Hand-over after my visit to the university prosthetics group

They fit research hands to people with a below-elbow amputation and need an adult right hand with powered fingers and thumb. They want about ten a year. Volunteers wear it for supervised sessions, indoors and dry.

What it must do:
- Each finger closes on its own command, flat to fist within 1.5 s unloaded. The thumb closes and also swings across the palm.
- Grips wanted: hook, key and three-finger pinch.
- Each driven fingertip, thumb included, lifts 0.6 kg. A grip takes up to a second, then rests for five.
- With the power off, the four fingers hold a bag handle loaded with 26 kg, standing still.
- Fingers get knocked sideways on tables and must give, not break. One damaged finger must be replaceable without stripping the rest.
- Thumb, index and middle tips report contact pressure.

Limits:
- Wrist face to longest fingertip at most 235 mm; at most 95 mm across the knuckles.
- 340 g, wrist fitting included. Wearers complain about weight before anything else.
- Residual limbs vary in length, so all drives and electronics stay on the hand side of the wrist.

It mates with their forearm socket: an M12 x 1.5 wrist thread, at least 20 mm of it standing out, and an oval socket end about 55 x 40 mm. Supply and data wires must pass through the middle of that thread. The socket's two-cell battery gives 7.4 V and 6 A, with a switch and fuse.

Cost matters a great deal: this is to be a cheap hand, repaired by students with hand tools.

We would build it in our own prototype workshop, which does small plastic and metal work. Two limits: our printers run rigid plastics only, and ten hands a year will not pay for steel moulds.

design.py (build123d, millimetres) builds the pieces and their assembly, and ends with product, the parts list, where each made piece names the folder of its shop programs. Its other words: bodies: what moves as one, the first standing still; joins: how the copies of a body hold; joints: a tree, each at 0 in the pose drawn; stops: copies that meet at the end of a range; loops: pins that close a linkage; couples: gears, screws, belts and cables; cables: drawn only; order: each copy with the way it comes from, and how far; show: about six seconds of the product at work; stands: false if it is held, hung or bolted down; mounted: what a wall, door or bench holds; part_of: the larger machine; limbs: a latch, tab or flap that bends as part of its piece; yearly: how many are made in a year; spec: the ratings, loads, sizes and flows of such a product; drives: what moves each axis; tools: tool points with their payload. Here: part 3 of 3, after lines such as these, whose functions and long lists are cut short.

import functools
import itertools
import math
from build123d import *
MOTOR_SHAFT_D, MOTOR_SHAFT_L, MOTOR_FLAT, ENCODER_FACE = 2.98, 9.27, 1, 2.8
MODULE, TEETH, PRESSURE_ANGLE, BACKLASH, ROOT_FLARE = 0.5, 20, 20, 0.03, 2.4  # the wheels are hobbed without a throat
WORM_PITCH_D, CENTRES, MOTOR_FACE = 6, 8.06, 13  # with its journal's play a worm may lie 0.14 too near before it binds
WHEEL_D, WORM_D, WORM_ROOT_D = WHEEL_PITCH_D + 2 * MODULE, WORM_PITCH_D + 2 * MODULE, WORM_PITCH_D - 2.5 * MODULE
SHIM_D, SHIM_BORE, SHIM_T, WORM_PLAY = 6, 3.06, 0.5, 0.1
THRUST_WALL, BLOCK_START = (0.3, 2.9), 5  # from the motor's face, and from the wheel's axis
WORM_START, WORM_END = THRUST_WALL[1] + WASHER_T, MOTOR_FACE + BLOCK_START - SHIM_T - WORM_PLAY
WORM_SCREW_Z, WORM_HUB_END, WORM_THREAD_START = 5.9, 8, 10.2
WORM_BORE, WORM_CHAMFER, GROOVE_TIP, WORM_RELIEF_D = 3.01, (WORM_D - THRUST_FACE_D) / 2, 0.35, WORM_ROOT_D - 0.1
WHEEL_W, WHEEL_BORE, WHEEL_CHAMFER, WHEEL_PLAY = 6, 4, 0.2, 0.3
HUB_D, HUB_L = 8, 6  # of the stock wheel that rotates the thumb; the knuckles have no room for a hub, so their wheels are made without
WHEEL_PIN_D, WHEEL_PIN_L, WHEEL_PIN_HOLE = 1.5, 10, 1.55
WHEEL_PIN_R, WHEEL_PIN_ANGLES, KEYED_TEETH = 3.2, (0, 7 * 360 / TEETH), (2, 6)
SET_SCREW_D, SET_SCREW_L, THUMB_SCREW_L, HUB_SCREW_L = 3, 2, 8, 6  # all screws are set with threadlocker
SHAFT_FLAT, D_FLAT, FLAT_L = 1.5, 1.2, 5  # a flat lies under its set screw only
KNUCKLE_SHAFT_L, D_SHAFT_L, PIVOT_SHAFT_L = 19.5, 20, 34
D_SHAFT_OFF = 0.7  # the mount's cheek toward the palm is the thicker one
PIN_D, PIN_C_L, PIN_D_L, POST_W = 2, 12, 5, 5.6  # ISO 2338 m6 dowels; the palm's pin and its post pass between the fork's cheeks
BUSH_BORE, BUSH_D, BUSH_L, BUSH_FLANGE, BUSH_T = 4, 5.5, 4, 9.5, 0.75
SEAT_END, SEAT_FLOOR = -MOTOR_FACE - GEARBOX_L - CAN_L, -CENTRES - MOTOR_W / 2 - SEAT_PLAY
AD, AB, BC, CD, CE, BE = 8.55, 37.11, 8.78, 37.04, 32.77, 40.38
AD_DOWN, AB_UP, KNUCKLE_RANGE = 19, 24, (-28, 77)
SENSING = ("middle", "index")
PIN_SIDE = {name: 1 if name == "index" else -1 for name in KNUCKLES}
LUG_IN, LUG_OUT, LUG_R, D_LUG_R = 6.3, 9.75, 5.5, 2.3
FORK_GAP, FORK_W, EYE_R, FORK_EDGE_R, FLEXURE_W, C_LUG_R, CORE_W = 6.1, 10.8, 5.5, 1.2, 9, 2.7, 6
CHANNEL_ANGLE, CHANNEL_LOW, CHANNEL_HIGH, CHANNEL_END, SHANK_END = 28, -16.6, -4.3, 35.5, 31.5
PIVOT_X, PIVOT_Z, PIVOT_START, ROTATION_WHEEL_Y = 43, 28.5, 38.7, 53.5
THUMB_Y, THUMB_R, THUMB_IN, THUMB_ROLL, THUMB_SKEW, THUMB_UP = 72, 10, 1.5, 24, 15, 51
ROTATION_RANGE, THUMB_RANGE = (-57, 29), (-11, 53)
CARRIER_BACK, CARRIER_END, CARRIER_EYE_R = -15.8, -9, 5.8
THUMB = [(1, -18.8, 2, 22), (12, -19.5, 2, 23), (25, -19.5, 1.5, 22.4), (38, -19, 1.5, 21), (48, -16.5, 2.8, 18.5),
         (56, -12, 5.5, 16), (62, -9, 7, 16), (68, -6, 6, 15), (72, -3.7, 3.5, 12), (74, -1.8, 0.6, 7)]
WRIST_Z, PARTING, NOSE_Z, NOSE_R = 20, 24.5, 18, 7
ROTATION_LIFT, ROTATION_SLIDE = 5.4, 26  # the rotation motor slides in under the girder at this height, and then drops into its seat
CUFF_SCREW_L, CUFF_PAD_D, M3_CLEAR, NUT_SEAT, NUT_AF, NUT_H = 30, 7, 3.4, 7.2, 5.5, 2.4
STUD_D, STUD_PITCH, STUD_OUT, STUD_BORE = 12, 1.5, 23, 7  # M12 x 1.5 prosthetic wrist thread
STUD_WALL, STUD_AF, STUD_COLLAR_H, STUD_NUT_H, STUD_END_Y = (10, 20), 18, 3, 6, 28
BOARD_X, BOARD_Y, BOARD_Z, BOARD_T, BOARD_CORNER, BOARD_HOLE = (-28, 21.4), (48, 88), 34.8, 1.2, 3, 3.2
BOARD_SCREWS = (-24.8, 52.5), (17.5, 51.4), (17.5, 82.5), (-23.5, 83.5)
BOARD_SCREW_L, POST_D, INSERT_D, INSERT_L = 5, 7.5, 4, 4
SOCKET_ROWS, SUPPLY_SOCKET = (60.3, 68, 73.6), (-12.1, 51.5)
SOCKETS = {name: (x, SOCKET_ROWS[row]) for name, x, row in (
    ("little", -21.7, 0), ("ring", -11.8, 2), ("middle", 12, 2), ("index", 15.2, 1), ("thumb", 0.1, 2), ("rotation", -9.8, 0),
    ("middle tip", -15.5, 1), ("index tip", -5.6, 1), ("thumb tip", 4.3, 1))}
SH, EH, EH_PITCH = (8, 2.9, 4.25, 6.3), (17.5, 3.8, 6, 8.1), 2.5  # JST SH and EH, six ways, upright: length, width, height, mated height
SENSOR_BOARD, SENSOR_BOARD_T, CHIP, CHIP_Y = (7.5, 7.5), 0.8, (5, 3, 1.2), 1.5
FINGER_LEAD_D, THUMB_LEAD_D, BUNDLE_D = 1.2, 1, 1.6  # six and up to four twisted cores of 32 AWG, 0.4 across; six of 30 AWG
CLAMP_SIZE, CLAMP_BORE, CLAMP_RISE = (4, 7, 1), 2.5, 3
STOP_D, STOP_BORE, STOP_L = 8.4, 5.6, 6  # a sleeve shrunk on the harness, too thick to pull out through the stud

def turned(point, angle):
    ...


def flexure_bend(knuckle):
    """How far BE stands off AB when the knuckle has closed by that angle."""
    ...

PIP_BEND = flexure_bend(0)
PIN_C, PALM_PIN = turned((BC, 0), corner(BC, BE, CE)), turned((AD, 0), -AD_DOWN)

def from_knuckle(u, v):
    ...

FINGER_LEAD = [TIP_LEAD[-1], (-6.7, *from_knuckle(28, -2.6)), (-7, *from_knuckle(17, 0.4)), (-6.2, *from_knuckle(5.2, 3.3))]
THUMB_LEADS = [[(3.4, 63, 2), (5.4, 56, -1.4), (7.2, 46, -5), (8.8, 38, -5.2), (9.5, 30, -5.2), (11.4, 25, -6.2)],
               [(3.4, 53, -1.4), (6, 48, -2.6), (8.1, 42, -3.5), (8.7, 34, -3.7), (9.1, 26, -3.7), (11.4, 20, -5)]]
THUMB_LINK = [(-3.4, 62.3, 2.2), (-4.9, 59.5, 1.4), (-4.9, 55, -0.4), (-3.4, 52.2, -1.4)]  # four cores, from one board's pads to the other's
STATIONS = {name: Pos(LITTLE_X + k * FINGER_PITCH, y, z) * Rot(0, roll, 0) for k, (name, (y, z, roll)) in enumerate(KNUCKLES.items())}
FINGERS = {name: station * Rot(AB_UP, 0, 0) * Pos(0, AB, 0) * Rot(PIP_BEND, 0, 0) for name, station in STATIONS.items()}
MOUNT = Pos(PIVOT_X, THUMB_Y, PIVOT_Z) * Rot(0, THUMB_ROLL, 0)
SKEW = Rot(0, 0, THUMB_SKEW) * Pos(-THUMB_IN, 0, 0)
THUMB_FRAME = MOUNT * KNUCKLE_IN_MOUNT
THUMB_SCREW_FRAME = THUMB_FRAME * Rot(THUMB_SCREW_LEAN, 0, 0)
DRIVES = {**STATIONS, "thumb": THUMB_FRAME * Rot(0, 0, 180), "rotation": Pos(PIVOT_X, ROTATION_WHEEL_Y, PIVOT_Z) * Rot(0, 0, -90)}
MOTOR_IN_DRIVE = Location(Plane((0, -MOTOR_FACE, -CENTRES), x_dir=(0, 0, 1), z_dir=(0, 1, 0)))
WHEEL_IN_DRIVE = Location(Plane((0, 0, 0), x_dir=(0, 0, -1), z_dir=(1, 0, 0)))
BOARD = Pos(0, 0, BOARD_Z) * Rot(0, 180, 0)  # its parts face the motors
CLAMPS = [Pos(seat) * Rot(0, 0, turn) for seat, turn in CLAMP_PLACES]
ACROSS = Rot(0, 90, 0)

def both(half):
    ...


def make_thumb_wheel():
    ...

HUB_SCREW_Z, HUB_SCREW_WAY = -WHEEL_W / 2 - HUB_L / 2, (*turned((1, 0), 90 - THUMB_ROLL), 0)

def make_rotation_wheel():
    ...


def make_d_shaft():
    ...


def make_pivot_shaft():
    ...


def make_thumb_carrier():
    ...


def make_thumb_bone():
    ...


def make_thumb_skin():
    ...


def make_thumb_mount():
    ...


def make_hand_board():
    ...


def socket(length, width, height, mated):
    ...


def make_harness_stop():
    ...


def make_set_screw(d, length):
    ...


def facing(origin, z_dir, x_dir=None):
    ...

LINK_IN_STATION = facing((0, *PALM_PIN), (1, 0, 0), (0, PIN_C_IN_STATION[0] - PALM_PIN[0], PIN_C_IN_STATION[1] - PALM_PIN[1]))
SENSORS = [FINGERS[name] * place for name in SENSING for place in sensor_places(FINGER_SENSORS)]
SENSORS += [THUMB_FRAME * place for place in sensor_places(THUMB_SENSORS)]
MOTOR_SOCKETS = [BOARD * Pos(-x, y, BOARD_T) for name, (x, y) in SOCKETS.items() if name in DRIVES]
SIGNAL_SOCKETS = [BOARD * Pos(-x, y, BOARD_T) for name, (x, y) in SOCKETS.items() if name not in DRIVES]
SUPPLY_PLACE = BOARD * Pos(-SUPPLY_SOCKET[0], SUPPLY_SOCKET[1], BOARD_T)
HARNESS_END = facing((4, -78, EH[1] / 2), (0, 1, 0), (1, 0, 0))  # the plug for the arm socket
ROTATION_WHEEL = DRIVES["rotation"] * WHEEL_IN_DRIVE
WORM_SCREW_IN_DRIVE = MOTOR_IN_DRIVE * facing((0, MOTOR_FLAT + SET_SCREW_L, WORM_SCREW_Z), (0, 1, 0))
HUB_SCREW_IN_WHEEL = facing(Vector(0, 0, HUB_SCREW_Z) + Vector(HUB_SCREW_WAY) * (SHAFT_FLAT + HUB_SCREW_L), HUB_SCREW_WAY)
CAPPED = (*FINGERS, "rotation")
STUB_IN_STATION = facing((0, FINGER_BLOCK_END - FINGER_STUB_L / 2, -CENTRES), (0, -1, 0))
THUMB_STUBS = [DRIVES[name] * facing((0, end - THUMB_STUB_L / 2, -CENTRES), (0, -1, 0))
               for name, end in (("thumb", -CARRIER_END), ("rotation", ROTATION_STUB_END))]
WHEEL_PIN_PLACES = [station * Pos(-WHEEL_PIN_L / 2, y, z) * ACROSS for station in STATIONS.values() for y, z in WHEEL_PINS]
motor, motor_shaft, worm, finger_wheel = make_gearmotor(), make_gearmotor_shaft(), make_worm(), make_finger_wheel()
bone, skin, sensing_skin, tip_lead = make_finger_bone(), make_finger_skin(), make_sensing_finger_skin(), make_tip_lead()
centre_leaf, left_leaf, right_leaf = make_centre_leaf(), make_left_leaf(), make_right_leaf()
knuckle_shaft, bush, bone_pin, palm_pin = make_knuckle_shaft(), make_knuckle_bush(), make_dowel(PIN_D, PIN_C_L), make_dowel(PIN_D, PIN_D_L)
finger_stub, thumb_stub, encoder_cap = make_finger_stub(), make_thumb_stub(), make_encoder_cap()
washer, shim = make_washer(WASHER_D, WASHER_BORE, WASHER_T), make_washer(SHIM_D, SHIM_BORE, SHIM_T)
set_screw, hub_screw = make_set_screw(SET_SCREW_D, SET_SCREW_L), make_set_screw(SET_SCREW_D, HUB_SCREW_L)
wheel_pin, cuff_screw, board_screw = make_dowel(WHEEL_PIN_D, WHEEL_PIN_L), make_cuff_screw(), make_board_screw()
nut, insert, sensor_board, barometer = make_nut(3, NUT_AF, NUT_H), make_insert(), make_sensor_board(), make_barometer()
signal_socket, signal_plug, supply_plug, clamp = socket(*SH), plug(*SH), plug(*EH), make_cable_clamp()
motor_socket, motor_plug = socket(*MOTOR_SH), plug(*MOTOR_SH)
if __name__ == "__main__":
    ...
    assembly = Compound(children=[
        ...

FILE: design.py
        *[drive * MOTOR_IN_DRIVE * motor_shaft for drive in DRIVES.values()],  # Gearmotor shaft
        *[drive * MOTOR_IN_DRIVE * worm for drive in DRIVES.values()],  # Worm
        *[drive * WORM_SCREW_IN_DRIVE * set_screw for drive in DRIVES.values()],  # Set screw
        *[drive * MOTOR_IN_DRIVE * Pos(0, 0, THRUST_WALL[1]) * washer for drive in DRIVES.values()],  # Thrust washer
        *[drive * MOTOR_IN_DRIVE * Pos(0, 0, WORM_END + WORM_PLAY) * shim for drive in DRIVES.values()],  # Worm shim
        *[DRIVES[name] * MOTOR_IN_DRIVE * encoder_cap for name in CAPPED],  # Encoder cap

        THUMB_SCREW_FRAME * Pos(0, 0, D_FLAT + THUMB_SCREW_L) * make_set_screw(SET_SCREW_D, THUMB_SCREW_L),  # Thumb wheel screw-1
        *[station * STUB_IN_STATION * finger_stub for station in STATIONS.values()],  # Finger worm stub
        *[place * thumb_stub for place in THUMB_STUBS],  # Thumb worm stub
        *[station * WHEEL_IN_DRIVE * finger_wheel for station in STATIONS.values()],  # Finger wheel
        *[place * wheel_pin for place in WHEEL_PIN_PLACES],  # Wheel pin
        *[station * facing((0, 0, 0), (-PIN_SIDE[name], 0, 0)) * knuckle_shaft for name, station in STATIONS.items()],  # Knuckle shaft
        *[station * facing((side * LUG_IN, 0, 0), (-side, 0, 0)) * bush for station in STATIONS.values() for side in (-1, 1)],  # Knuckle bush
        *[finger * bone for finger in FINGERS.values()],  # Finger bone
        *[finger * skin for name, finger in FINGERS.items() if name not in SENSING],  # Finger skin
        *[FINGERS[name] * sensing_skin for name in SENSING],  # Sensing finger skin
        *[station * LINK_IN_STATION * centre_leaf for station in STATIONS.values()],  # Centre leaf
        *[station * LINK_IN_STATION * left_leaf for station in STATIONS.values()],  # Left leaf
        *[station * LINK_IN_STATION * right_leaf for station in STATIONS.values()],  # Right leaf
        *[finger * Pos(-PIN_C_L / 2, *PIN_C) * ACROSS * bone_pin for finger in FINGERS.values()],  # Bone pin
        *[station * Pos(-PIN_D_L / 2, *PALM_PIN) * ACROSS * palm_pin for station in STATIONS.values()],  # Palm pin
        MOUNT * make_thumb_mount(),  # Thumb mount-1
        THUMB_FRAME * make_thumb_carrier(),  # Thumb carrier-1
        THUMB_FRAME * make_thumb_bone(),  # Thumb bone-1
        THUMB_FRAME * make_thumb_skin(),  # Thumb skin-1
        THUMB_SCREW_FRAME * Rot(0, 0, 180) * WHEEL_IN_DRIVE * make_thumb_wheel(),  # Thumb wheel-1
        THUMB_SCREW_FRAME * facing((D_SHAFT_OFF, 0, 0), (1, 0, 0), (0, 1, 0)) * make_d_shaft(),  # Thumb D shaft-1
        ROTATION_WHEEL * make_rotation_wheel(),  # Rotation wheel-1
        ROTATION_WHEEL * HUB_SCREW_IN_WHEEL * hub_screw,  # Hub set screw-1
        MOUNT * facing((0, PIVOT_START + PIVOT_SHAFT_L / 2 - THUMB_Y, 0), (0, 1, 0), (0, 0, 1)) * make_pivot_shaft(),  # Pivot shaft-1
        *[place * sensor_board for place in SENSORS],  # Sensor board
        *[place * Pos(0, CHIP_Y, SENSOR_BOARD_T) * barometer for place in SENSORS],  # Pressure sensor
        *[FINGERS[name] * tip_lead for name in SENSING],  # Tip lead
        *[place * clamp for place in CLAMPS],  # Cable clamp
        facing((0, STUD_END_Y, WRIST_Z), (0, 1, 0)) * make_harness_stop(),  # Harness stop-1
        BOARD * make_hand_board(),  # Hand board-1
        *[place * motor_socket for place in MOTOR_SOCKETS],  # Motor socket
        *[place * motor_plug for place in MOTOR_SOCKETS],  # Motor plug
        *[place * signal_socket for place in SIGNAL_SOCKETS],  # Signal socket
        *[place * signal_plug for place in SIGNAL_SOCKETS],  # Signal plug
        SUPPLY_PLACE * socket(*EH),  # Supply socket-1
        SUPPLY_PLACE * supply_plug,  # Supply plug-1
        HARNESS_END * supply_plug,  # Supply plug-2
        *[BOARD * Pos(-x, y, 0) * insert for x, y in BOARD_SCREWS],  # Board insert
        *[BOARD * Pos(-x, y, BOARD_T) * board_screw for x, y in BOARD_SCREWS],  # Board screw
    ])


# ---------------------------------------------------------------- the product

def spot(frame, *point):
    return list((frame * Pos(*point)).position)


def way(frame, *direction):
    return list((frame * Pos(*direction)).position - frame.position)


def put(copies, frame=None, direction=None, travel=30):
    copies = [copies] if isinstance(copies, str) else copies
    return {"put": copies, "from": way(frame, *direction), "travel": travel} if frame else {"put": copies}


HAND = Location()
RIGHT, LEFT, FRONT, REAR, UP, DOWN = (1, 0, 0), (-1, 0, 0), (0, 1, 0), (0, -1, 0), (0, 0, 1), (0, 0, -1)
NUMBER = {name: k for k, name in enumerate(DRIVES, 1)}
SKINS = {"little": "Finger skin-1", "ring": "Finger skin-2", "middle": "Sensing finger skin-1",
         "index": "Sensing finger skin-2", "thumb": "Thumb skin-1"}
BONES = {**{name: f"Finger bone-{NUMBER[name]}" for name in FINGERS}, "thumb": "Thumb bone-1"}
WHEELS = {**{name: f"Finger wheel-{NUMBER[name]}" for name in FINGERS}, "thumb": "Thumb wheel-1", "rotation": "Rotation wheel-1"}
STUBS = {**{name: f"Finger worm stub-{NUMBER[name]}" for name in FINGERS}, "thumb": "Thumb worm stub-1", "rotation": "Thumb worm stub-2"}
CAPS = {name: f"Encoder cap-{k}" for k, name in enumerate(CAPPED, 1)}
SEATS = {name: "Thumb carrier-1" if name == "thumb" else "Chassis-1" for name in DRIVES}
TIP_SENSORS = {"middle": (1, 2), "index": (3, 4), "thumb": (5, 6)}
LEAVES = {name: [f"{leaf} leaf-{NUMBER[name]}" for leaf in ("Centre", "Left", "Right")] for name in FINGERS}
PIP_RANGE = [round(flexure_bend(knuckle) - PIP_BEND + more) for knuckle, more in zip(KNUCKLE_RANGE, both(1))]
GEARMOTOR = "DC gear motor 10 x 12, 100:1, 6 V 1.6 A, 320 rpm, with 12 count Hall encoder"
HELD_KG, TIP_KG = 26, 0.6  # hung on the four fingers with the worms locked; lifted by one driven tip
# At the joint. The link bends the middle joint too, so a tip travels up to 130 mm a radian, and 5.86 N on it asks 0.76 N m.
# The motor stalls at 0.17 N m and 1.6 A, which is 0.11 N m an ampere above 0.1 A; worm, thrust washer and journals pass 29 % of it, 20:1.
# Rated: 0.8 A, half the stall current, for the second in six in which a grip closes; the worm then holds. Peak: the drivers' 1.36 A.
RATED, PEAK, SPEED = 0.45, 0.8, 96  # the speed is the motor's 320 rpm unloaded


def pair(name, k):
    return [f"{name}-{2 * k - 1}", f"{name}-{2 * k}"]


def tip_lead_of(name):
    return [f"Tip lead-{SENSING.index(name) + 1}"] if name in SENSING else []


def tip_sensors(name):
    return [f"{part}-{k}" for k in TIP_SENSORS.get(name, ()) for part in ("Sensor board", "Pressure sensor")] + tip_lead_of(name)


def copies_of(name, count):
    return [f"{name}-{k}" for k in range(1, count + 1)]


def hinge(name, on_body, moves, frame, point=(0, 0, 0), axis=(1, 0, 0), **more):
    return {"name": name, "type": "hinge", "on": on_body, "moves": moves, "at": spot(frame, *point), "axis": way(frame, *axis), **more}


def limb(name, piece, finger, carried=()):
    """What lies beyond the web's middle bends about it."""
    return {"name": name, "of": piece, "box": [[-10, 0.5, -12], [10, 50, 12]], "at": spot(finger, 0, 0, 0), "axis": way(finger, 1, 0, 0),
            "range": PIP_RANGE, "with": list(carried)}


def group(name, *steps):
    return {"group": name, "steps": list(steps)}


def cap_step(name):
    return put(CAPS[name], DRIVES[name], REAR, 10)


def motor_group(name):
    k, motor = NUMBER[name], DRIVES[name] * MOTOR_IN_DRIVE
    return group(f"{name} motor", put([f"Gearmotor with encoder-{k}", f"Gearmotor shaft-{k}"]), *([cap_step(name)] if name in FINGERS else []),
                 put(f"Thrust washer-{k}", motor, UP, 12), put(f"Worm-{k}", motor, UP, 12), put(f"Set screw-{k}", motor, FRONT, 6))


def motor_steps(name):
    """The rotation motor comes down behind its seat and slides forward under the girder; only then is there room for its cap."""
    drive = DRIVES[name]
    under_girder = [way(drive, 0, 0, ROTATION_LIFT), way(drive, 0, -ROTATION_SLIDE, 0)] if name == "rotation" else []
    return [{"put": [f"@{name} motor"], "path": [*under_girder, way(drive, 0, 0, 40)]}, put(f"Worm shim-{NUMBER[name]}", drive, UP, 20),
            put(STUBS[name], drive, FRONT, 20), *([cap_step(name)] if under_girder else [])]


def bush_steps(name):
    """Each bush drops between the lugs and is pressed outward."""
    station = STATIONS[name]
    return [{"put": [bush], "path": [way(station, -side * (BUSH_L - 0.5), 0, 0), way(station, 0, 0, 25)]}
            for bush, side in zip(pair("Knuckle bush", NUMBER[name]), (-1, 1))]


def sensor_groups(name):
    return [group(f"sensor {k}", put(f"Sensor board-{k}"), put(f"Pressure sensor-{k}", SENSORS[k - 1], UP, 5)) for k in TIP_SENSORS.get(name, ())]


def casting_steps(name):
    """The skin is cast round bone and sensors."""
    frame = FINGERS.get(name, THUMB_FRAME)
    return [put(BONES[name]), *(put(f"@sensor {k}", SENSORS[k - 1], UP, 15) for k in TIP_SENSORS.get(name, ())),
            *(put(lead, frame, LEFT, 10) for lead in tip_lead_of(name)), put(SKINS[name], frame, FRONT, 80)]


def finger_steps(name):
    """The link stays in the palm; the finger slides on over it, and comes off again with its shaft and its bone pin."""
    k, finger, station, side = NUMBER[name], FINGERS[name], STATIONS[name], (PIN_SIDE[name], 0, 0)
    centre, left, right = LEAVES[name]
    onto_worm = way(station, 0, *turned((1.2, 0), 90 - PRESSURE_ANGLE))
    over_link = way(station, 0, *turned((55, 0), AB_UP + CHANNEL_ANGLE))
    return [*sensor_groups(name),
            group(f"{name} link", put(centre), put(left, station, LEFT, 5), put(right, station, RIGHT, 5)),
            put(f"@{name} link", station, UP, 20), put(f"Palm pin-{k}", station, side, 70),
            group(f"{name} finger", *casting_steps(name), put(WHEELS[name], station, (0, *turned((-1, 0), sum(KEYED_TEETH) * 180 / TEETH)), 15),
                  put(pair("Wheel pin", k), finger, RIGHT, 14)),
            {"put": [f"@{name} finger"], "path": [onto_worm, over_link]},
            put([f"Knuckle shaft-{k}", f"Bone pin-{k}"], station, side, 70)]


def on(body, frame, *points):
    return [(body, Vector(spot(frame, *point))) for point in points]


def cable(d, colour, points, start=None, end=None):
    """A cable that runs smoothly through (body, point)s; start and end are its directions there."""
    p = [point for body, point in points]
    chords = [(b - a).normalized() for a, b in itertools.pairwise(p)]
    ways = [Vector(start or chords[0]), *(a + b for a, b in itertools.pairwise(chords)), Vector(end or chords[-1])]
    through = [[body, list(point), list(direction.normalized())] for (body, point), direction in zip(points, ways)]
    return {"d": d, "finish": f"{colour} plastic", "through": through}


PLUG_Z = BOARD_Z - BOARD_T - SH[3]
ENCODER_PADS = (-4, SEAT_END - ENCODER_FACE, -CENTRES - 4.4)
# Each lead lies in a loop under the board, so that the cover lifts 40 and the plugs can be reached
SLACK = {
    "little": [(-19.5, 58, 21.5), (-16.5, 51, 18), (-20.5, 47, 17), (-26.5, 51.5, 18), (-28.5, 61, 19)],
    "ring": [(-14.5, 71, 21.5), (-20.5, 60.5, 18.5), (-14.5, 53.5, 17), (-7.5, 56.5, 17), (-7.5, 68, 16)],
    "middle": [(11, 71.5, 23.5), (9.5, 64.5, 23.5), (14, 61, 22.5), (18.5, 64.5, 18), (13.5, 70.5, 15.5), (10.5, 79.5, 19.5)],
    "index": [(14.5, 66, 20.5), (9, 61.5, 14.5), (3, 65.5, 14), (7.5, 74, 15.5), (13.5, 80.5, 18.5), (24, 77.5, 23), (28.5, 79, 20.5)],
    "rotation": [(-9, 57, 20.5), (-10, 48, 16.5), (-18, 49, 14.5), (-19, 55.5, 13.5), (-11.5, 59, 14)],
    "middle tip": [(0, 68, 15), (-4, 63, 13.5), (-17, 60.5, 13), (-19.5, 65, 15), (-14.5, 68.5, 20)],
    "index tip": [(3.5, 68, 18), (-2, 62, 18.5), (-14.5, 64, 16.5), (-13.5, 71, 16.5), (-5.5, 69, 20.5)],
    "thumb tip": [(9.5, 71, 21), (-2.5, 72.5, 18), (-10, 67.5, 21.5), (-4, 60.5, 20.5), (3, 64.5, 21)],
    "thumb": [(5.5, 74.5, 20.5), (0.5, 66.5, 25), (-9, 64, 24.5), (-11, 71, 22), (-3.5, 74, 22)],
}
THUMB_WAY = (35, 75, 23.5), (27, 74.5, 22)


def at_plug(name, across=0.0):
    return on("palm", HAND, (SOCKETS[name][0] + across, SOCKETS[name][1], PLUG_Z))


def clamped(clamp, slot):
    return [("palm", Vector(spot(clamp, along, 0, CLAMP_RISE)) + slot) for along in (3, -3)]


def motor_cable(name):
    points = at_plug(name) + on("palm", HAND, *SLACK[name]) + on("palm", DRIVES[name], ENCODER_PADS)
    return cable(BUNDLE_D, "black", points, DOWN, way(DRIVES[name], *FRONT))


def finger_cable(name, across, *to_clamp):
    """It leaves the finger's root and loops over the knuckle into the palm."""
    over_knuckle = on("palm", STATIONS[name], (-6.8, -0.5, 7.6), (-7.8, -7, 2.6), (-8.4, -12, 0))
    in_finger = on(f"{name} finger", FINGERS[name], *FINGER_LEAD)
    in_palm = on("palm", HAND, *to_clamp) + clamped(CLAMPS[1], Vector(across * FINGER_LEAD_D, 0, 0)) + on("palm", HAND, *SLACK[f"{name} tip"])
    return cable(FINGER_LEAD_D, "#d8cfb8", in_finger + over_knuckle + in_palm + at_plug(f"{name} tip"), end=UP)


def thumb_cable(colour, in_thumb, loop, k, name, across):
    """It loops out at the thumb's base, passes the mount's outer cheek and the pivot's end, and enters the palm through the girder."""
    first, second = (k % 2) * THUMB_LEAD_D, (k // 2) * THUMB_LEAD_D
    round_mount = on("thumb mount", MOUNT * SKEW, loop, (11.4, -2.5 + first, 4.5 - second))
    round_mount += on("thumb mount", MOUNT, (8.2, 2.6 + first, -0.8 - second), (1.5, 2.6 + first, -1.6 - second))
    slot = Vector(0, k % 2 - 0.5, 0.5 - k // 2) * THUMB_LEAD_D
    to_clamp, slack = (on("palm", HAND, *(Vector(point) + slot for point in points)) for points in (THUMB_WAY, SLACK[name]))
    in_palm = to_clamp + clamped(CLAMPS[0], slot) + slack + at_plug(name, across)
    return cable(THUMB_LEAD_D, colour, on("thumb", THUMB_FRAME, *in_thumb) + round_mount + in_palm, end=UP)


def harness_wire(k, colour, d, in_stud, outside):
    contact = (k - 2.5) * EH_PITCH
    x, y, across = SUPPLY_SOCKET[0] + contact, SUPPLY_SOCKET[1], in_stud[0]
    through = [(x, y, BOARD_Z - BOARD_T - EH[3]), ((2 * x + across) / 3, y - 7, WRIST_Z + in_stud[1] - 1),
               *((across, along, WRIST_Z + in_stud[1]) for along in (STUD_END_Y + STOP_L, STUD_WALL[1], -STUD_OUT + 2))]
    return cable(d, colour, on("palm", HAND, *through, *outside, spot(HARNESS_END, contact, 0, EH[3])), DOWN, REAR)


def thumb_motor_lead(x):
    """From the encoder round the carrier's end, and along the groove in the bone."""
    in_groove = [(x, y, CARRIER_BACK - THUMB_LEAD_D / 2) for y in (-0.4 - SEAT_END, -2 - SEAT_END, 18, 16)]
    return [(x, -ENCODER_PADS[1], SEAT_FLOOR + 0.6), (x, 0.7 - SEAT_END, CARRIER_BACK + 0.3), *in_groove,
            (x, 8, -18), (x - 0.5, 1.5, -18.2), (x - 7, -2 - 2 * x, -18.2)]


def made(folder, material, finish, **more):
    return {"folder": folder, "material": material, "finish": finish, **more}


def tapped(on_axis, out, hole, hub):
    """A set screw's thread, from a hub's outside to its bore."""
    start, end = (list(Vector(on_axis) + Vector(out) * d / 2) for d in (hub, hole))
    return {"male": False, "d": SET_SCREW_D, "pitch": 0.5, "from": start, "to": end}


SOCKET_COPIES, PLUG_COPIES = ([*copies_of(f"Motor {half}", len(MOTOR_SOCKETS)), *copies_of(f"Signal {half}", len(SIGNAL_SOCKETS)), f"Supply {half}-1"]
                              for half in ("socket", "plug"))
GREY, MILKY, IVORY, AMBER = "#8f8a88 plastic", "#d6d3d0 plastic", "#d8cfb8 plastic", "#dccba0 plastic"
product = {
    "name": "Six-motor compliant prosthetic hand",
    "yearly": 10,
    "pieces": {
        "Chassis": made("chassis", "PLA", GREY),
        "Palm cover": made("palm_cover", "PLA", "#e2dfd8 plastic"),
        "Palm skin": made("palm_skin", "silicone", MILKY),
        "Upper cuff": made("upper_cuff", "PLA", GREY),
        "Lower cuff": made("lower_cuff", "PLA", GREY),
        "Wrist stud": made("wrist_stud", "titanium Ti-6Al-4V", "stainless steel"),  # bare titanium looks much like it
        "Finger wheel": made("finger_wheel", "phosphor bronze", "bronze"),
        "Thumb wheel": made("thumb_wheel", "phosphor bronze", "bronze"),
        "Knuckle shaft": made("knuckle_shaft", "stainless steel 303", "stainless steel"),
        "Thumb D shaft": made("thumb_d_shaft", "stainless steel 303", "stainless steel"),
        "Pivot shaft": made("pivot_shaft", "stainless steel 303", "stainless steel"),
        "Finger worm stub": made("finger_worm_stub", "stainless steel 303", "stainless steel"),
        "Thumb worm stub": made("thumb_worm_stub", "stainless steel 303", "stainless steel"),
        "Finger bone": made("finger_bone", "TPU", AMBER),
        "Finger skin": made("finger_skin", "silicone", IVORY),
        "Sensing finger skin": made("sensing_finger_skin", "silicone", IVORY),
        "Centre leaf": made("centre_leaf", "spring steel", "blued steel"),
        "Left leaf": made("left_leaf", "spring steel", "blued steel"),
        "Right leaf": made("right_leaf", "spring steel", "blued steel"),
        "Thumb mount": made("thumb_mount", "PLA", GREY),
        "Thumb carrier": made("thumb_carrier", "PLA", GREY),
        "Encoder cap": made("encoder_cap", "PLA", GREY),
        "Thumb bone": made("thumb_bone", "TPU", AMBER),
        "Thumb skin": made("thumb_skin", "silicone", IVORY),
        "Hand board": made("hand_board", "FR4", "green plastic"),
        "Sensor board": made("sensor_board", "FR4", "green plastic"),
        "Gearmotor with encoder": {"bought": GEARMOTOR, "finish": "zinc steel", "material": "steel", "grams": 10},
        "Gearmotor shaft": {"bought": GEARMOTOR, "finish": "stainless steel", "material": "steel", "grams": 1},
        "Worm": {"bought": "worm module 0.5, one start, right hand, 7 x 14, bore 3, hub tapped M3, steel", "finish": "steel", "material": "steel",
                 "grams": 2.3, "threads": [tapped((0, 0, WORM_SCREW_Z), FRONT, WORM_BORE, WORM_D)]},
        "Rotation wheel": {"bought": "worm wheel module 0.5, 20 teeth, right hand, bore 4, hub 8 x 6 tapped M3, bronze", "finish": "bronze",
                           "material": "phosphor bronze", "grams": 5.3, "threads": [tapped((0, 0, HUB_SCREW_Z), HUB_SCREW_WAY, WHEEL_BORE, HUB_D)]},
        "Knuckle bush": {"bought": "flanged plain bush 4 x 5.5 x 4, flange 9.5, plastic",
                         "finish": "#cfc9bd plastic", "material": "acetal (POM)", "grams": 0.12},
        "Set screw": {"bought": f"ISO4026 M{SET_SCREW_D}x{SET_SCREW_L}"},
        "Thumb wheel screw": {"bought": f"ISO4026 M{SET_SCREW_D}x{THUMB_SCREW_L}"},
        "Hub set screw": {"bought": f"ISO4026 M{SET_SCREW_D}x{HUB_SCREW_L}"},
        "Wheel pin": {"bought": f"ISO2338 {WHEEL_PIN_D}x{WHEEL_PIN_L}"},
        "Bone pin": {"bought": f"ISO2338 {PIN_D}x{PIN_C_L}"},
        "Palm pin": {"bought": f"ISO2338 {PIN_D}x{PIN_D_L}"},
        "Cuff screw": {"bought": "slotted cheese head screw ISO 1207 M3 x 30", "finish": "zinc steel", "material": "steel", "grams": 1.7,
                       "threads": [{"male": True, "d": 3, "pitch": 0.5, "from": [0, 0, 0], "to": [0, 0, -CUFF_SCREW_L]}]},
        "Cuff nut": {"bought": "ISO4032 M3"},
        "Stud nut": {"bought": f"ISO4035 M{STUD_D}x{STUD_PITCH}"},
        "Thrust washer": {"bought": "ISO7089 M3"},
        "Worm shim": {"bought": f"shim ring 3 x {SHIM_D} x {SHIM_T}, steel, DIN 988", "finish": "steel", "material": "steel", "grams": 0.08},
        "Board insert": {"bought": f"INSERT M3x{INSERT_L}"},
        "Board screw": {"bought": f"ISO7045 M3x{BOARD_SCREW_L}"},
        # Each barometer's port is filled with silicone and degassed before the skin is cast; it is drawn empty
        "Pressure sensor": {"bought": "MEMS barometer MPL115A2, I2C, 3.3 V", "finish": "stainless steel", "material": "steel", "grams": 0.03},
        "Tip lead": {"bought": "six-core twisted cable 1.2, 32 AWG", "finish": IVORY, "material": "PVC", "grams": 0.1},
        "Cable clamp": {"bought": "adhesive cable clamp 2.5, nylon", "finish": "white plastic", "material": "PA6", "grams": 0.08},
        "Harness stop": {"bought": "glue-lined heat-shrink sleeve 12/4", "finish": "black plastic", "material": "HDPE", "grams": 0.25},
        "Motor socket": {"bought": "socket JST SH BM08B-SRSS-TB, 8 ways, 1 A", "finish": "#efe9d8 plastic", "material": "PA6", "grams": 0.15},
        "Motor plug": {"bought": "plug JST SH SHR-08V-S, 8 ways, 1 A", "finish": "white plastic", "material": "PA6", "grams": 0.09},
        "Signal socket": {"bought": "socket JST SH BM06B-SRSS-TB, 6 ways, 1 A", "finish": "#efe9d8 plastic", "material": "PA6", "grams": 0.12},
        "Signal plug": {"bought": "plug JST SH SHR-06V-S, 6 ways, 1 A", "finish": "white plastic", "material": "PA6", "grams": 0.07},
        "Supply socket": {"bought": "socket JST EH B6B-EH-A, 6 ways, 3 A", "finish": "#efe9d8 plastic", "material": "PA6", "grams": 0.6},
        "Supply plug": {"bought": "plug JST EH EHR-6, 6 ways, 3 A", "finish": "white plastic", "material": "PA6", "grams": 0.3},
    },
    "bodies": {
        "palm": ["Chassis-1"],
        **{f"{name} finger": [BONES[name], SKINS[name], WHEELS[name], *pair("Wheel pin", k), f"Knuckle shaft-{k}", f"Bone pin-{k}",
                              *tip_sensors(name)] for k, name in enumerate(FINGERS, 1)},
        **{f"{name} link": LEAVES[name] for name in FINGERS},
        "thumb mount": ["Thumb mount-1", "Rotation wheel-1", "Hub set screw-1", "Pivot shaft-1",
                        "Thumb wheel-1", "Thumb D shaft-1", "Thumb wheel screw-1"],
        "thumb": ["Thumb carrier-1", BONES["thumb"], SKINS["thumb"], f"Gearmotor with encoder-{NUMBER['thumb']}", STUBS["thumb"],
                  f"Thrust washer-{NUMBER['thumb']}", f"Worm shim-{NUMBER['thumb']}", *tip_sensors("thumb")],
        **{f"{name} worm": [f"Gearmotor shaft-{k}", f"Worm-{k}", f"Set screw-{k}"] for name, k in NUMBER.items()},
    },
    "joins": [
        # "overmould": two-part silicone cures cold; it closes round a bone, and runs through its mesh and through the cover's holes
        ["Palm skin-1", "Palm cover-1", "overmould"], ["Palm cover-1", "Chassis-1", "snap"],
        *[[copy, "Chassis-1", "glue"] for copy in pair("Cable clamp", 1)],
        *[[SKINS[name], BONES[name], "overmould"] for name in SKINS],
        *[[f"Gearmotor with encoder-{k}", SEATS[name], "snap"] for name, k in NUMBER.items()],
        *[[cap, f"Gearmotor with encoder-{NUMBER[name]}", "glue"] for name, cap in CAPS.items()],
        *[[STUBS[name], SEATS[name], "press"] for name in DRIVES],
        *[[f"{part}-{NUMBER[name]}", BONES[name], "press"] for name in FINGERS for part in ("Knuckle shaft", "Bone pin")],
        *[[copy, BONES[name], "press"] for name in FINGERS for copy in pair("Wheel pin", NUMBER[name])],
        *[[copy, "Chassis-1", "press"] for k in range(1, 5) for copy in (f"Palm pin-{k}", *pair("Knuckle bush", k))],
        [BONES["thumb"], "Thumb carrier-1", "snap"],
        *[[f"Sensor board-{k}", BONES[name], "glue"] for name, ks in TIP_SENSORS.items() for k in ks],
        *[[lead, f"Sensor board-{k}", "solder"] for name in SENSING for lead in tip_lead_of(name) for k in TIP_SENSORS[name]],
        *[[f"Pressure sensor-{k}", f"Sensor board-{k}", "solder"] for k in range(1, len(SENSORS) + 1)],
        *[[copy, "Hand board-1", "solder"] for copy in SOCKET_COPIES],
        # "press": the plugs hold by their friction locks and pull out by hand, and the inserts are melted in
        *[[*mates, "press"] for mates in zip(PLUG_COPIES, SOCKET_COPIES)],
        *[[copy, "Palm cover-1", "press"] for copy in copies_of("Board insert", len(BOARD_SCREWS))],
    ],
    "joints": [
        *[hinge(name, "palm", f"{name} finger", station, range=list(KNUCKLE_RANGE)) for name, station in STATIONS.items()],
        *[hinge(f"{name} link", "palm", f"{name} link", station, (0, *PALM_PIN)) for name, station in STATIONS.items()],
        hinge("rotation", "palm", "thumb mount", DRIVES["rotation"], range=list(ROTATION_RANGE)),
        hinge("thumb", "thumb mount", "thumb", THUMB_FRAME, range=list(THUMB_RANGE)),
        *[hinge(f"{name} worm", "thumb" if name == "thumb" else "palm", f"{name} worm", drive, (0, -MOTOR_FACE, -CENTRES), FRONT)
          for name, drive in DRIVES.items()],
    ],
    # At power-up each axis runs onto its stop at half current, the thumb before its rotation, and is zeroed where its encoder stands still.
    "stops": [*({"joint": name, "at": KNUCKLE_RANGE[0], "between": [BONES[name], "Chassis-1"]} for name in FINGERS),
              {"joint": "thumb", "at": THUMB_RANGE[0], "between": ["Thumb carrier-1", "Thumb mount-1"]},
              {"joint": "rotation", "at": ROTATION_RANGE[1], "between": ["Thumb mount-1", "Chassis-1"]}],
    "limbs": [part for name, finger in FINGERS.items() for part in (
        limb(f"{name} middle joint", BONES[name], finger, [f"Bone pin-{NUMBER[name]}", *tip_sensors(name)]),
        limb(f"{name} outer skin", SKINS[name], finger))],
    "loops": [{"between": [f"{name} {eye}", f"{name} middle joint"], "at": spot(finger, x, *PIN_C), "axis": way(finger, *RIGHT)}
              for name, finger in FINGERS.items() for eye, x in (("link", 0), ("outer skin", FLEXURE_W / 2 + 0.5))],
    # The thumb's worm walks round a wheel that stands still in the mount; the other five turn their wheels.
    "couples": [{"follows": f"{name} worm", "drive": name, "ratio": -TEETH, "between": [f"Worm-{k}", WHEELS[name]]} for name, k in NUMBER.items()],
    "drives": [{"joint": name, "by": [f"Gearmotor with encoder-{k}", f"Gearmotor shaft-{k}"], "rated": RATED, "peak": PEAK, "speed": SPEED}
               for name, k in NUMBER.items()],
    "tools": [*({"on": SKINS[name], "at": spot(finger, 0, BE, 0), "payload_kg": TIP_KG} for name, finger in FINGERS.items()),
              {"on": SKINS["thumb"], "at": spot(THUMB_FRAME, 0, THUMB[-3][0], 0), "payload_kg": TIP_KG}],
    # Supply: 7.4 V, 6 A from the two-cell battery, switch and fuse in the arm socket, over two red and two black wires (22 AWG, 3 A a contact).
    # Four stalled fingers take 5.5 A, so the thumb grips after them. Opening that switch stops all drives. The worms lock themselves, so there
    # are no brakes. The controller cuts a stalled motor within a second and then rests it for five: 0.33 A rms as rated, 0.56 at the limit.
    # Logic: 3.3 V, 60 mA from the hand board's regulator. Commands and fingertip pressures pass over the purple and grey wires (UART).
    # Motors: little and ring on driver U2, middle and index on U3, thumb and rotation on U4 (DRV8847, limited to 1.36 A a motor).
    # The drivers' pulse width holds each motor to 6 V at its terminals; the rest of the supply makes up the drop in bridge, shunt and lead.
    # A six-core cable to each motor carries its two poles, 3.3 V, ground and the encoder's two channels, which go to inputs of U1.
    # At the plug each pole forks onto two contacts, 0.68 A each. The thumb's cable is a red (motor, two cores of 30 AWG) and a white (encoder) lead.
    # Sensors: a lead to each sensing tip carries 3.3 V, ground, I2C and a select line for each of its two barometers.
    # In the thumb the yellow lead brings 3.3 V, ground and its select line to the tip board, the green one SDA, SCL and its select line
    # to the rear board, and a four-core link between the two shares 3.3 V, ground, SDA and SCL.
    "cables": [
        *[motor_cable(name) for name in (*FINGERS, "rotation")],
        # The fingers' leads lie in a bow before their clamp, and pay it out when the fingers open
        finger_cable("middle", -0.5, (6.5, 108.5, 34.5), (5.5, 102, 32.5), (3, 95.5, 20.5), (2.5, 92, 18.5)),
        finger_cable("index", 0.5, (20, 106.5, 34.5), (9, 103, 33.5), (6, 96, 26), (5.5, 89, 20)),
        thumb_cable("yellow", [*THUMB_LEADS[0], (12, 18, -10), (10.6, 11.5, -15.6), (5.5, 4.5, -19.4), (-6.5, -2, -17.2)],
                    (13, -10, 12), 0, "thumb tip", -1),
        thumb_cable("#4f9a78", [*THUMB_LEADS[1], (12.1, 13, -9), (11.2, 5.2, -14.4), (6, 0.3, -17.2), (-6.5, -7, -16.4)],
                    (13, -13, 8), 1, "thumb tip", 1),
        cable(THUMB_LEAD_D, "#d8cfb8", on("thumb", THUMB_FRAME, *THUMB_LINK)),
        thumb_cable("red", thumb_motor_lead(-0.5), (12.5, -8.5, 15), 2, "thumb", -1),
        thumb_cable("white", thumb_motor_lead(0.5), (16, -8.5, 11), 3, "thumb", 1),
        harness_wire(0, "#d8301c", 1.4, (-1.9, 0.4),
                     [(-1, -29, 17.5), (6, -31.5, 14), (11, -34.5, 16.5), (7.5, -40, 16.5), (3, -45, 11), (1, -54, 4)]),
        harness_wire(1, "#d8301c", 1.4, (-1.4, -1.2),
                     [(-0.5, -28.5, 16), (6, -30.5, 12.7), (9.5, -34, 16), (6, -39.5, 16), (1.5, -44.5, 10.7), (2.5, -54, 3.5)]),
        harness_wire(2, "#7a4a86", 1, (0.2, 1.9),
                     [(2.5, -31, 20.5), (9.5, -35, 12.5), (9.5, -42.5, 13.5), (2.5, -45, 17), (-4.5, -42, 13), (-7.5, -45, 6), (-1, -58, 1)]),
        harness_wire(3, "#8d8083", 1, (1.4, 1.4),
                     [(3.7, -31, 20.5), (10.3, -34.5, 13.2), (10, -42, 14.4), (2.5, -44, 18), (-5, -41, 13.5), (-8.5, -44.5, 6), (-2, -58.5, 1)]),
        harness_wire(4, "black", 1.4, (0.3, -1.9), [(3, -30, 18), (10, -31, 18.5), (14, -35, 12), (12, -43, 6), (12, -55, 1.5)]),
        harness_wire(5, "black", 1.4, (1.8, -0.5), [(4, -29, 19), (11, -30, 19), (15.4, -35, 12), (13.5, -43, 6), (13.5, -55, 1.5)]),
    ],
    "order": [
        put("Chassis-1"),
        put(pair("Cable clamp", 1), HAND, UP, 20),
        *[step for name in FINGERS for step in bush_steps(name)],
        *[motor_group(name) for name in DRIVES],
        *[step for name in (*FINGERS, "rotation") for step in motor_steps(name)],
        *[step for name in ("middle", "index", "ring", "little") for step in finger_steps(name)],
        *sensor_groups("thumb"),
        group("thumb shell", *casting_steps("thumb")),
        group("thumb mount", put("Thumb mount-1"), put("Rotation wheel-1", HAND, REAR, 15)),
        group("thumb", put("Thumb carrier-1"), *motor_steps("thumb"), put("Thumb wheel-1", THUMB_FRAME, UP, 15),
              put("@thumb mount", MOUNT, DOWN, 40), put("Thumb D shaft-1", THUMB_FRAME, LEFT, 25),
              put("Thumb wheel screw-1", THUMB_SCREW_FRAME, UP, 15), put("@thumb shell", THUMB_FRAME, FRONT, 60)),
        put("@thumb", MOUNT, UP, 40),
        put("Pivot shaft-1", HAND, REAR, 45),
        put("Hub set screw-1", MOUNT, RIGHT, 15),
        put("Stud nut-1", HAND, UP, 30),
        put("Wrist stud-1", HAND, REAR, 25),
        # The harness's contacts are threaded through the stud before their housing goes on
        put("Harness stop-1", HAND, UP, 25),
        group("board", put("Hand board-1"), put(SOCKET_COPIES, HAND, DOWN, 10)),
        group("cover", put("Palm cover-1"), put("Palm skin-1", HAND, UP, 30), put(copies_of("Board insert", len(BOARD_SCREWS)), HAND, DOWN, 20),
              put("@board", HAND, DOWN, 25), put(copies_of("Board screw", len(BOARD_SCREWS)), HAND, DOWN, 20), put(PLUG_COPIES, HAND, DOWN, 15)),
        put("@cover", HAND, UP, 90),
        put("Lower cuff-1", HAND, DOWN, 30),
        put("Upper cuff-1", HAND, UP, 30),
        put(pair("Cuff nut", 1), HAND, DOWN, 10),
        put(pair("Cuff screw", 1), HAND, UP, 40),
        put("Supply plug-2", HAND, UP, 10),
    ],
    "show": [
        {"move": {**dict.fromkeys(FINGERS, KNUCKLE_RANGE[0]), "rotation": -53}, "seconds": 1.2},  # flat hand
        {"move": {**dict.fromkeys(FINGERS, 70), "index": 45, "rotation": -36}, "seconds": 1.4},  # fist
        {"move": {"thumb": 45}, "seconds": 0.8},  # key grip, on the index finger's flank
        {"move": {"thumb": 0}, "seconds": 0.7},
        {"move": {**dict.fromkeys(FINGERS, -15), "rotation": ROTATION_RANGE[1]}, "seconds": 1.2},  # open; the thumb opposes
        {"move": {"index": 29.5, "middle": 34.5}, "seconds": 0.9},  # three-finger pinch
        {"move": dict.fromkeys(FINGERS, -20), "seconds": 0.9},
        {"move": {"thumb": 38}, "seconds": 0.8},  # the opposed thumb closes over the palm
    ],
    # The hung load bears square on the middle of each first segment, as a handle does in a hook grip: 1.18 N m at each knuckle.
    "spec": {"grams": 340, "volts": 7.4, "mates": [["Wrist stud-1", "M12x1.5"]],
             "loads": [{"on": BONES[name], "newtons": HELD_KG * 9.81 / len(FINGERS), "way": way(finger, 0, *turned((0, -1), -PIP_BEND)),
                        "at": spot(finger, 0, *from_knuckle(AB / 2, 5))} for name, finger in FINGERS.items()]},
    "stands": False,
    "mounted": ["Wrist stud-1"],
    "part_of": "below-elbow prosthesis",
}
